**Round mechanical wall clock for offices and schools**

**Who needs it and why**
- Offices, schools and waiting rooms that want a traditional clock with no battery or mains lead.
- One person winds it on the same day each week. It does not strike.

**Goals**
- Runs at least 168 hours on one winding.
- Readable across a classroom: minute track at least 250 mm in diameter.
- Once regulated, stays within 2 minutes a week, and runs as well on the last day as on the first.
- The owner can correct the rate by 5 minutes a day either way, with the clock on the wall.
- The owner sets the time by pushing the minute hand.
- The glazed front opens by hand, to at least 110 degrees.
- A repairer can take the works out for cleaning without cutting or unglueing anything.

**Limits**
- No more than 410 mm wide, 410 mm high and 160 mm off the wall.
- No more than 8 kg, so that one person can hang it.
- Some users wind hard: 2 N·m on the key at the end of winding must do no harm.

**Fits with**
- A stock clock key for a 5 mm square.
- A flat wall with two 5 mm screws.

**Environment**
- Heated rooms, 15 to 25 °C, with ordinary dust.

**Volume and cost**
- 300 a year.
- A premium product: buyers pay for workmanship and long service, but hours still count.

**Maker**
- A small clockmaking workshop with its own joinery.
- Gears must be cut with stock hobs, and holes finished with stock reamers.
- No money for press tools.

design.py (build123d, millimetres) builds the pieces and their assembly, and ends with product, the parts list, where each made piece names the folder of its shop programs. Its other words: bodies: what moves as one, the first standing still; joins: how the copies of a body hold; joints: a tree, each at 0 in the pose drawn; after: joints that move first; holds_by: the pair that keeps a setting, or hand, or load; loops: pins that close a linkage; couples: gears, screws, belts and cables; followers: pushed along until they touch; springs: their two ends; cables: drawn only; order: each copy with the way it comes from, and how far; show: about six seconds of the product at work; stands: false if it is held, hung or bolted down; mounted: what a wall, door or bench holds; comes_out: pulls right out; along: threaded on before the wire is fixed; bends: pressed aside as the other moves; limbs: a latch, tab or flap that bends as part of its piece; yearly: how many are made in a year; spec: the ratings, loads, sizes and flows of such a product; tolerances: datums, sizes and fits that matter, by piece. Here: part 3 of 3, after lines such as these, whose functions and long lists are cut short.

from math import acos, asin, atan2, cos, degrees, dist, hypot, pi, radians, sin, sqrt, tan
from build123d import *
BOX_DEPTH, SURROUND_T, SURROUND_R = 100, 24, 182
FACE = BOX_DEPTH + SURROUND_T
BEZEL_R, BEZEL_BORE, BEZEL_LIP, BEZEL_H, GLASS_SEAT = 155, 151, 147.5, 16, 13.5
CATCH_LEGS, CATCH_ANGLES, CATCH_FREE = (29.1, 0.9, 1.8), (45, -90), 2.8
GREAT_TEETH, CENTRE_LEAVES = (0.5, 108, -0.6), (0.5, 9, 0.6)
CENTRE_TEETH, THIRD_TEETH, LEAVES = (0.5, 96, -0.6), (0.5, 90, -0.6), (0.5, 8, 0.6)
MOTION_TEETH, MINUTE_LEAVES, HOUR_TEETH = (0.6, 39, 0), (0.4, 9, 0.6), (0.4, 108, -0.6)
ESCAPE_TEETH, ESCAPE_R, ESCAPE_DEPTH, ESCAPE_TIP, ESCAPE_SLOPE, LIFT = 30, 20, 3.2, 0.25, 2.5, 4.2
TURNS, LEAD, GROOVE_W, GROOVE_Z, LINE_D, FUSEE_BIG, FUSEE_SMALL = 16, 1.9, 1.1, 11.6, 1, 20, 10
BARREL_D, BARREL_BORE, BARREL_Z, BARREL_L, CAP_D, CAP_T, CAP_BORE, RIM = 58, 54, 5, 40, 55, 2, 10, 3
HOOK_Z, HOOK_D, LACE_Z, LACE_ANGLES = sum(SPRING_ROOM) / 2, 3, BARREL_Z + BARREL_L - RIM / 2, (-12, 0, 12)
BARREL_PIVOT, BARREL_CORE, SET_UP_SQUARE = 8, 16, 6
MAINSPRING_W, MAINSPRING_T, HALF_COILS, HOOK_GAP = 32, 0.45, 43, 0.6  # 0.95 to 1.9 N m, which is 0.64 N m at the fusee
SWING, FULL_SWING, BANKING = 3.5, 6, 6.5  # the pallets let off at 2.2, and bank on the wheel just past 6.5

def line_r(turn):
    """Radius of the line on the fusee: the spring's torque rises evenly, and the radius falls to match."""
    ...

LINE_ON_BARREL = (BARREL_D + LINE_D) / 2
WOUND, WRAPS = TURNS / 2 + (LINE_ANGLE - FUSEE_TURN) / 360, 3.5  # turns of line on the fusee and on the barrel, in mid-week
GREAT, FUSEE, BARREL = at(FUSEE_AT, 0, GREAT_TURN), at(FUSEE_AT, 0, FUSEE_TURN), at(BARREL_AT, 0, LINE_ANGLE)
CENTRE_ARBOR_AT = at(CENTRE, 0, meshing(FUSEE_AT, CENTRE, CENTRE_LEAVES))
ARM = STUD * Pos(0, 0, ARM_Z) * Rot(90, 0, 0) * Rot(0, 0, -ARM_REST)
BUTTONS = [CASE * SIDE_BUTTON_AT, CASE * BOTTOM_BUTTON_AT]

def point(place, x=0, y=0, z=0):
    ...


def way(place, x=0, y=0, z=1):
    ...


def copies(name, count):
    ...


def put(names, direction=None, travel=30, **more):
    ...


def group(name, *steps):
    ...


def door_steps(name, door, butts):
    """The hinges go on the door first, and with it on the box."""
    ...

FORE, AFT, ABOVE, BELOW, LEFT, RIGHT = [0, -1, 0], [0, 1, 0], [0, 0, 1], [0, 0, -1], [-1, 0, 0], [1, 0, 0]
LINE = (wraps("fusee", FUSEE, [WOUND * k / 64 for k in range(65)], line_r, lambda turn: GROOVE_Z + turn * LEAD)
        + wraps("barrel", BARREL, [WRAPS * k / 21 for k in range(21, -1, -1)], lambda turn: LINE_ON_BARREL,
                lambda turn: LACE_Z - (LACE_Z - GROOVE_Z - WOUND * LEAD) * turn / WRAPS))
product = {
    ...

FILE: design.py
    "couples": [
        {"follows": "third", "drive": "escape", "ratio": -LEAVES[1] / THIRD_TEETH[1], "between": ["Third wheel-1", "Escape arbor-1"]},
        {"follows": "centre", "drive": "third", "ratio": -LEAVES[1] / CENTRE_TEETH[1], "between": ["Centre wheel-1", "Third arbor-1"]},
        {"follows": "great wheel", "drive": "centre", "ratio": -CENTRE_LEAVES[1] / GREAT_TEETH[1], "between": ["Great wheel-1", "Centre arbor-1"]},
        {"follows": "barrel", "drive": "fusee", "ratio": -line_r(WOUND) / LINE_ON_BARREL, "cable": True},
        {"follows": "minute wheel", "drive": "minute hand", "ratio": -1, "between": ["Motion wheel-2", "Motion wheel-1"]},
        {"follows": "hour hand", "drive": "minute wheel", "ratio": -MINUTE_LEAVES[1] / HOUR_TEETH[1], "between": ["Hour wheel-1", "Minute pinion-1"]},
    ],
    "followers": [
        {"joint": "escape", "between": ["Escape wheel-1", "Anchor-1"], "toward": 1, "runs_on": 360 / ESCAPE_TEETH},
        {"joint": "click", "between": ["Click-2", "Winding ratchet-1"], "toward": -1},
        {"joint": "bob", "between": ["Bob-1", "Rating nut-1"], "toward": -1},
    ],
    "bends": [["Click spring-1", "Click-2"], ["Stop leaf-1", "Stop arm-1"]],

    "springs": [{"copy": "Mainspring-1", "from": ["frame", point(BARREL, BARREL_CORE / 2 + HOOK_GAP / 2, 0, HOOK_Z)],
                 "to": ["barrel", point(BARREL, HOOK_GAP / 2 - BARREL_BORE / 2, 0, HOOK_Z)]}],
    "cables": [{"d": LINE_D, "finish": "steel", "through": LINE}],
    "order": [
        put("Back plate-1"), put(copies("Pillar", 4), FORE),
        group("centre", put("Collet-1"), put("Centre wheel-1", AFT), put("Centre arbor-1", FORE)), put("@centre", FORE),
        group("great wheel", put("Great wheel-1"), put("Click pin-1", FORE), put("Click-2", FORE), put("Click spring-1", FORE), put(copies("Spring screw", 2), FORE)),
        group("fusee", put("Fusee-1"), put("Fusee arbor-1", FORE, 60), put("Winding ratchet-1", AFT), put("Stop piece-1", FORE, 40),
              put("Fusee screw-1, Fusee screw-2", AFT), put("Fusee screw-3, Fusee screw-4", FORE, 40), put("@great wheel", AFT),
              put("Slip washer-1", AFT), put("Fusee shim-1", AFT), put("Fusee clip-1", way(FUSEE, -1, 0, 0))),
        put("@fusee", path=[[0, -6.5, 0], [0, 0, -2], [0, -90, 0]]),
        group("barrel arbor", put("Barrel arbor-1"), put("Spring hook-1", way(BARREL, 1, 0, 0))),
        group("barrel", put("Barrel-1"), put("Spring hook-2", way(BARREL, 1, 0, 0), 10), put("Barrel cap-1", AFT), put("@barrel arbor", FORE, 60),
              put("Mainspring-1", in_place="wound"), put("Barrel cap-2", FORE)),
        put("@barrel", FORE, 95),
        group("third", put("Collet-2"), put("Third wheel-1", FORE), put("Third arbor-1", AFT, 45)), put("@third", FORE, 95),
        group("escape", put("Collet-3"), put("Escape wheel-1", FORE), put("Escape arbor-1", AFT)), put("@escape", FORE, 95),
        group("front plate", put("Front plate-1"), put("Stop stud-1", AFT), put("Stop arm-1", AFT), put("Stop pin-1", way(ARM), 10),
              put("Stop leaf-1", RIGHT), put("Leaf screw-1", AFT)),
        put("@front plate", FORE, 50), put(copies("Pillar washer", 4), FORE), put(copies("Pillar screw", 4), FORE),
        put("Set-up ratchet-1", FORE), put("Ratchet pin-1", way(BARREL, 0, 1, 0), 15), put("Click-1", FORE), put("Click screw-1", FORE),
        group("crutch", put("Crutch-1"), put("Crutch pin-1", AFT)),
        group("anchor", put("Anchor arbor-1"), put("Anchor-1", FORE), put("Crutch collet-1", AFT), put("Crutch spring-1", AFT), put("@crutch", AFT),
              put("Crutch clip-1", LEFT)),
        put("@anchor", path=[[0, 4.5, 0], [0, 0, 70]]),
        group("back cock", put("Back cock-1"), put("Steady pin-1, Steady pin-2", FORE)), put("@back cock", AFT), put(copies("Cock screw", 2), AFT),
        put("Suspension spring-1", path=[[0, 0, 2], [0, 20, 0]]),
        put("Friction collar-1", FORE, 40), put("Friction spring-1", FORE, 40),
        group("cannon", put("Cannon pipe-1"), put("Motion wheel-1", FORE)), put("@cannon", FORE, 40),
        group("minute wheel", put("Collet-4"), put("Motion wheel-2", FORE), put("Minute pinion-1", FORE)), put("@minute wheel", FORE, 40),
        group("bridge", put("Hour bridge-1"), put("Bridge pipe-1", FORE), put("Steady pin-3, Steady pin-4", AFT)),
        put("@bridge", FORE, 40), put("Bridge screw-1, Bridge screw-2", FORE),
        group("hour wheel", put("Hour pipe-1"), put("Hour wheel-1", FORE)), put("@hour wheel", FORE),
        group("minute cock", put("Minute cock-1"), put("Steady pin-5, Steady pin-6", AFT)), put("@minute cock", FORE), put("Bridge screw-3", FORE),
        group("dial", put("Dial-1"), put(copies("Dial foot", 4), AFT)), put("@dial", FORE, 45),
        put("Foot pin-1, Foot pin-2", ABOVE), put("Foot pin-3", path=[[0, 0, 15], [-50, 0, 0]]), put("Foot pin-4", path=[[0, 0, 15], [50, 0, 0]]),
        group("surround", put("Surround-1"), put(copies("Batten", 2), AFT), put(copies("Batten screw", 4), AFT, 40)),
        put("@surround", AFT, 110), put(copies("Dial screw", 4), FORE),
        group("hour hand", put("Hour socket-1"), put("Hour hand-1", FORE)), put("@hour hand", FORE),
        put("Minute hand-1", FORE), put("Hand collet-1", FORE), put("Hand pin-1", way(CENTRE_ARBOR_AT, 0, 1, 0), 10),
        put("Case leaf-1", FORE), put(copies("Hinge screw", 3), FORE),
        group("bezel", put("Bezel-1"), put("Bezel leaf-1", AFT), put("Bezel catch-1", AFT, 40),
              *[put(name, path=[[0, 16, 0], [2.5, 0, 0], [0, 40, 0]]) for name in ("Glass-1", "Sight ring-1")]),
        put("@bezel", FORE, 45), put("Hinge pin-1", ABOVE, 60),
        group("box", put("Top-1"), put("Left side-1", LEFT), put("Right side-1", RIGHT), put("Curved bottom-1", BELOW), put("Backboard-1", AFT),
              put(copies("Backboard screw", 6), AFT), put("Hanger-1", AFT), put(copies("Hanger screw", 2), AFT, 40),
              *door_steps("side door", "Side door-1", (0, 1)), *[put(name, RIGHT) for name in ("Button spring-1", "Turn button-1", "Button screw-1")]),
        put("@box", AFT, 90), put("Peg-1, Peg-2", LEFT), put("Peg-3, Peg-4", RIGHT),
        group("pendulum", put("Pendulum rod-1"), put("Rating screw-1", BELOW), put("Bob-1", BELOW, 70), put("Rating nut-1", BELOW)),
        put("@pendulum", path=[[0, 0, 3.5], [0, 8, 0], [0, 0, -290]]),
        *door_steps("bottom door", "Bottom door-1", (2, 3)), *[put(name, way(BUTTONS[1])) for name in ("Button spring-2", "Turn button-2", "Button screw-2")],
    ],
    "show": [
        {"move": {"catch": CATCH_FREE}, "seconds": 0.2},
        {"move": {"bezel": 90}, "seconds": 0.8},
        {"move": {"fusee": 360}, "seconds": 0.7},
        {"move": {"minute hand": 420}, "seconds": 1.5},
        {"move": {"bezel": 0}, "seconds": 0.7},
        {"move": {"catch": 0, "bottom button": 180}, "seconds": 0.3},
        {"move": {"bottom door": 72}, "seconds": 0.4},
        *[{"move": {"pendulum": SWING * (-1)**beat}, "seconds": 0.44} for beat in range(4)],
    ],
    "stands": False,
    "mounted": ["Hanger-1", "Backboard-1"],  # on site the box is screwed to the wall, and the head is pegged back into it
    # Each cock and the bridge is screwed to its plate, and the steady pins' holes are drilled and reamed through both;
    # the plate's are then eased to a slip fit, and the pieces stay together as a set
    "tolerances": {"together": [["Back cock", "Back plate"], ["Hour bridge", "Front plate"], ["Minute cock", "Front plate"]]},
    "spec": {"size": [2 * SURROUND_R, FACE + BEZEL_H, None], "loads": [{"joint": "fusee", "newton_metres": 2}]},
}
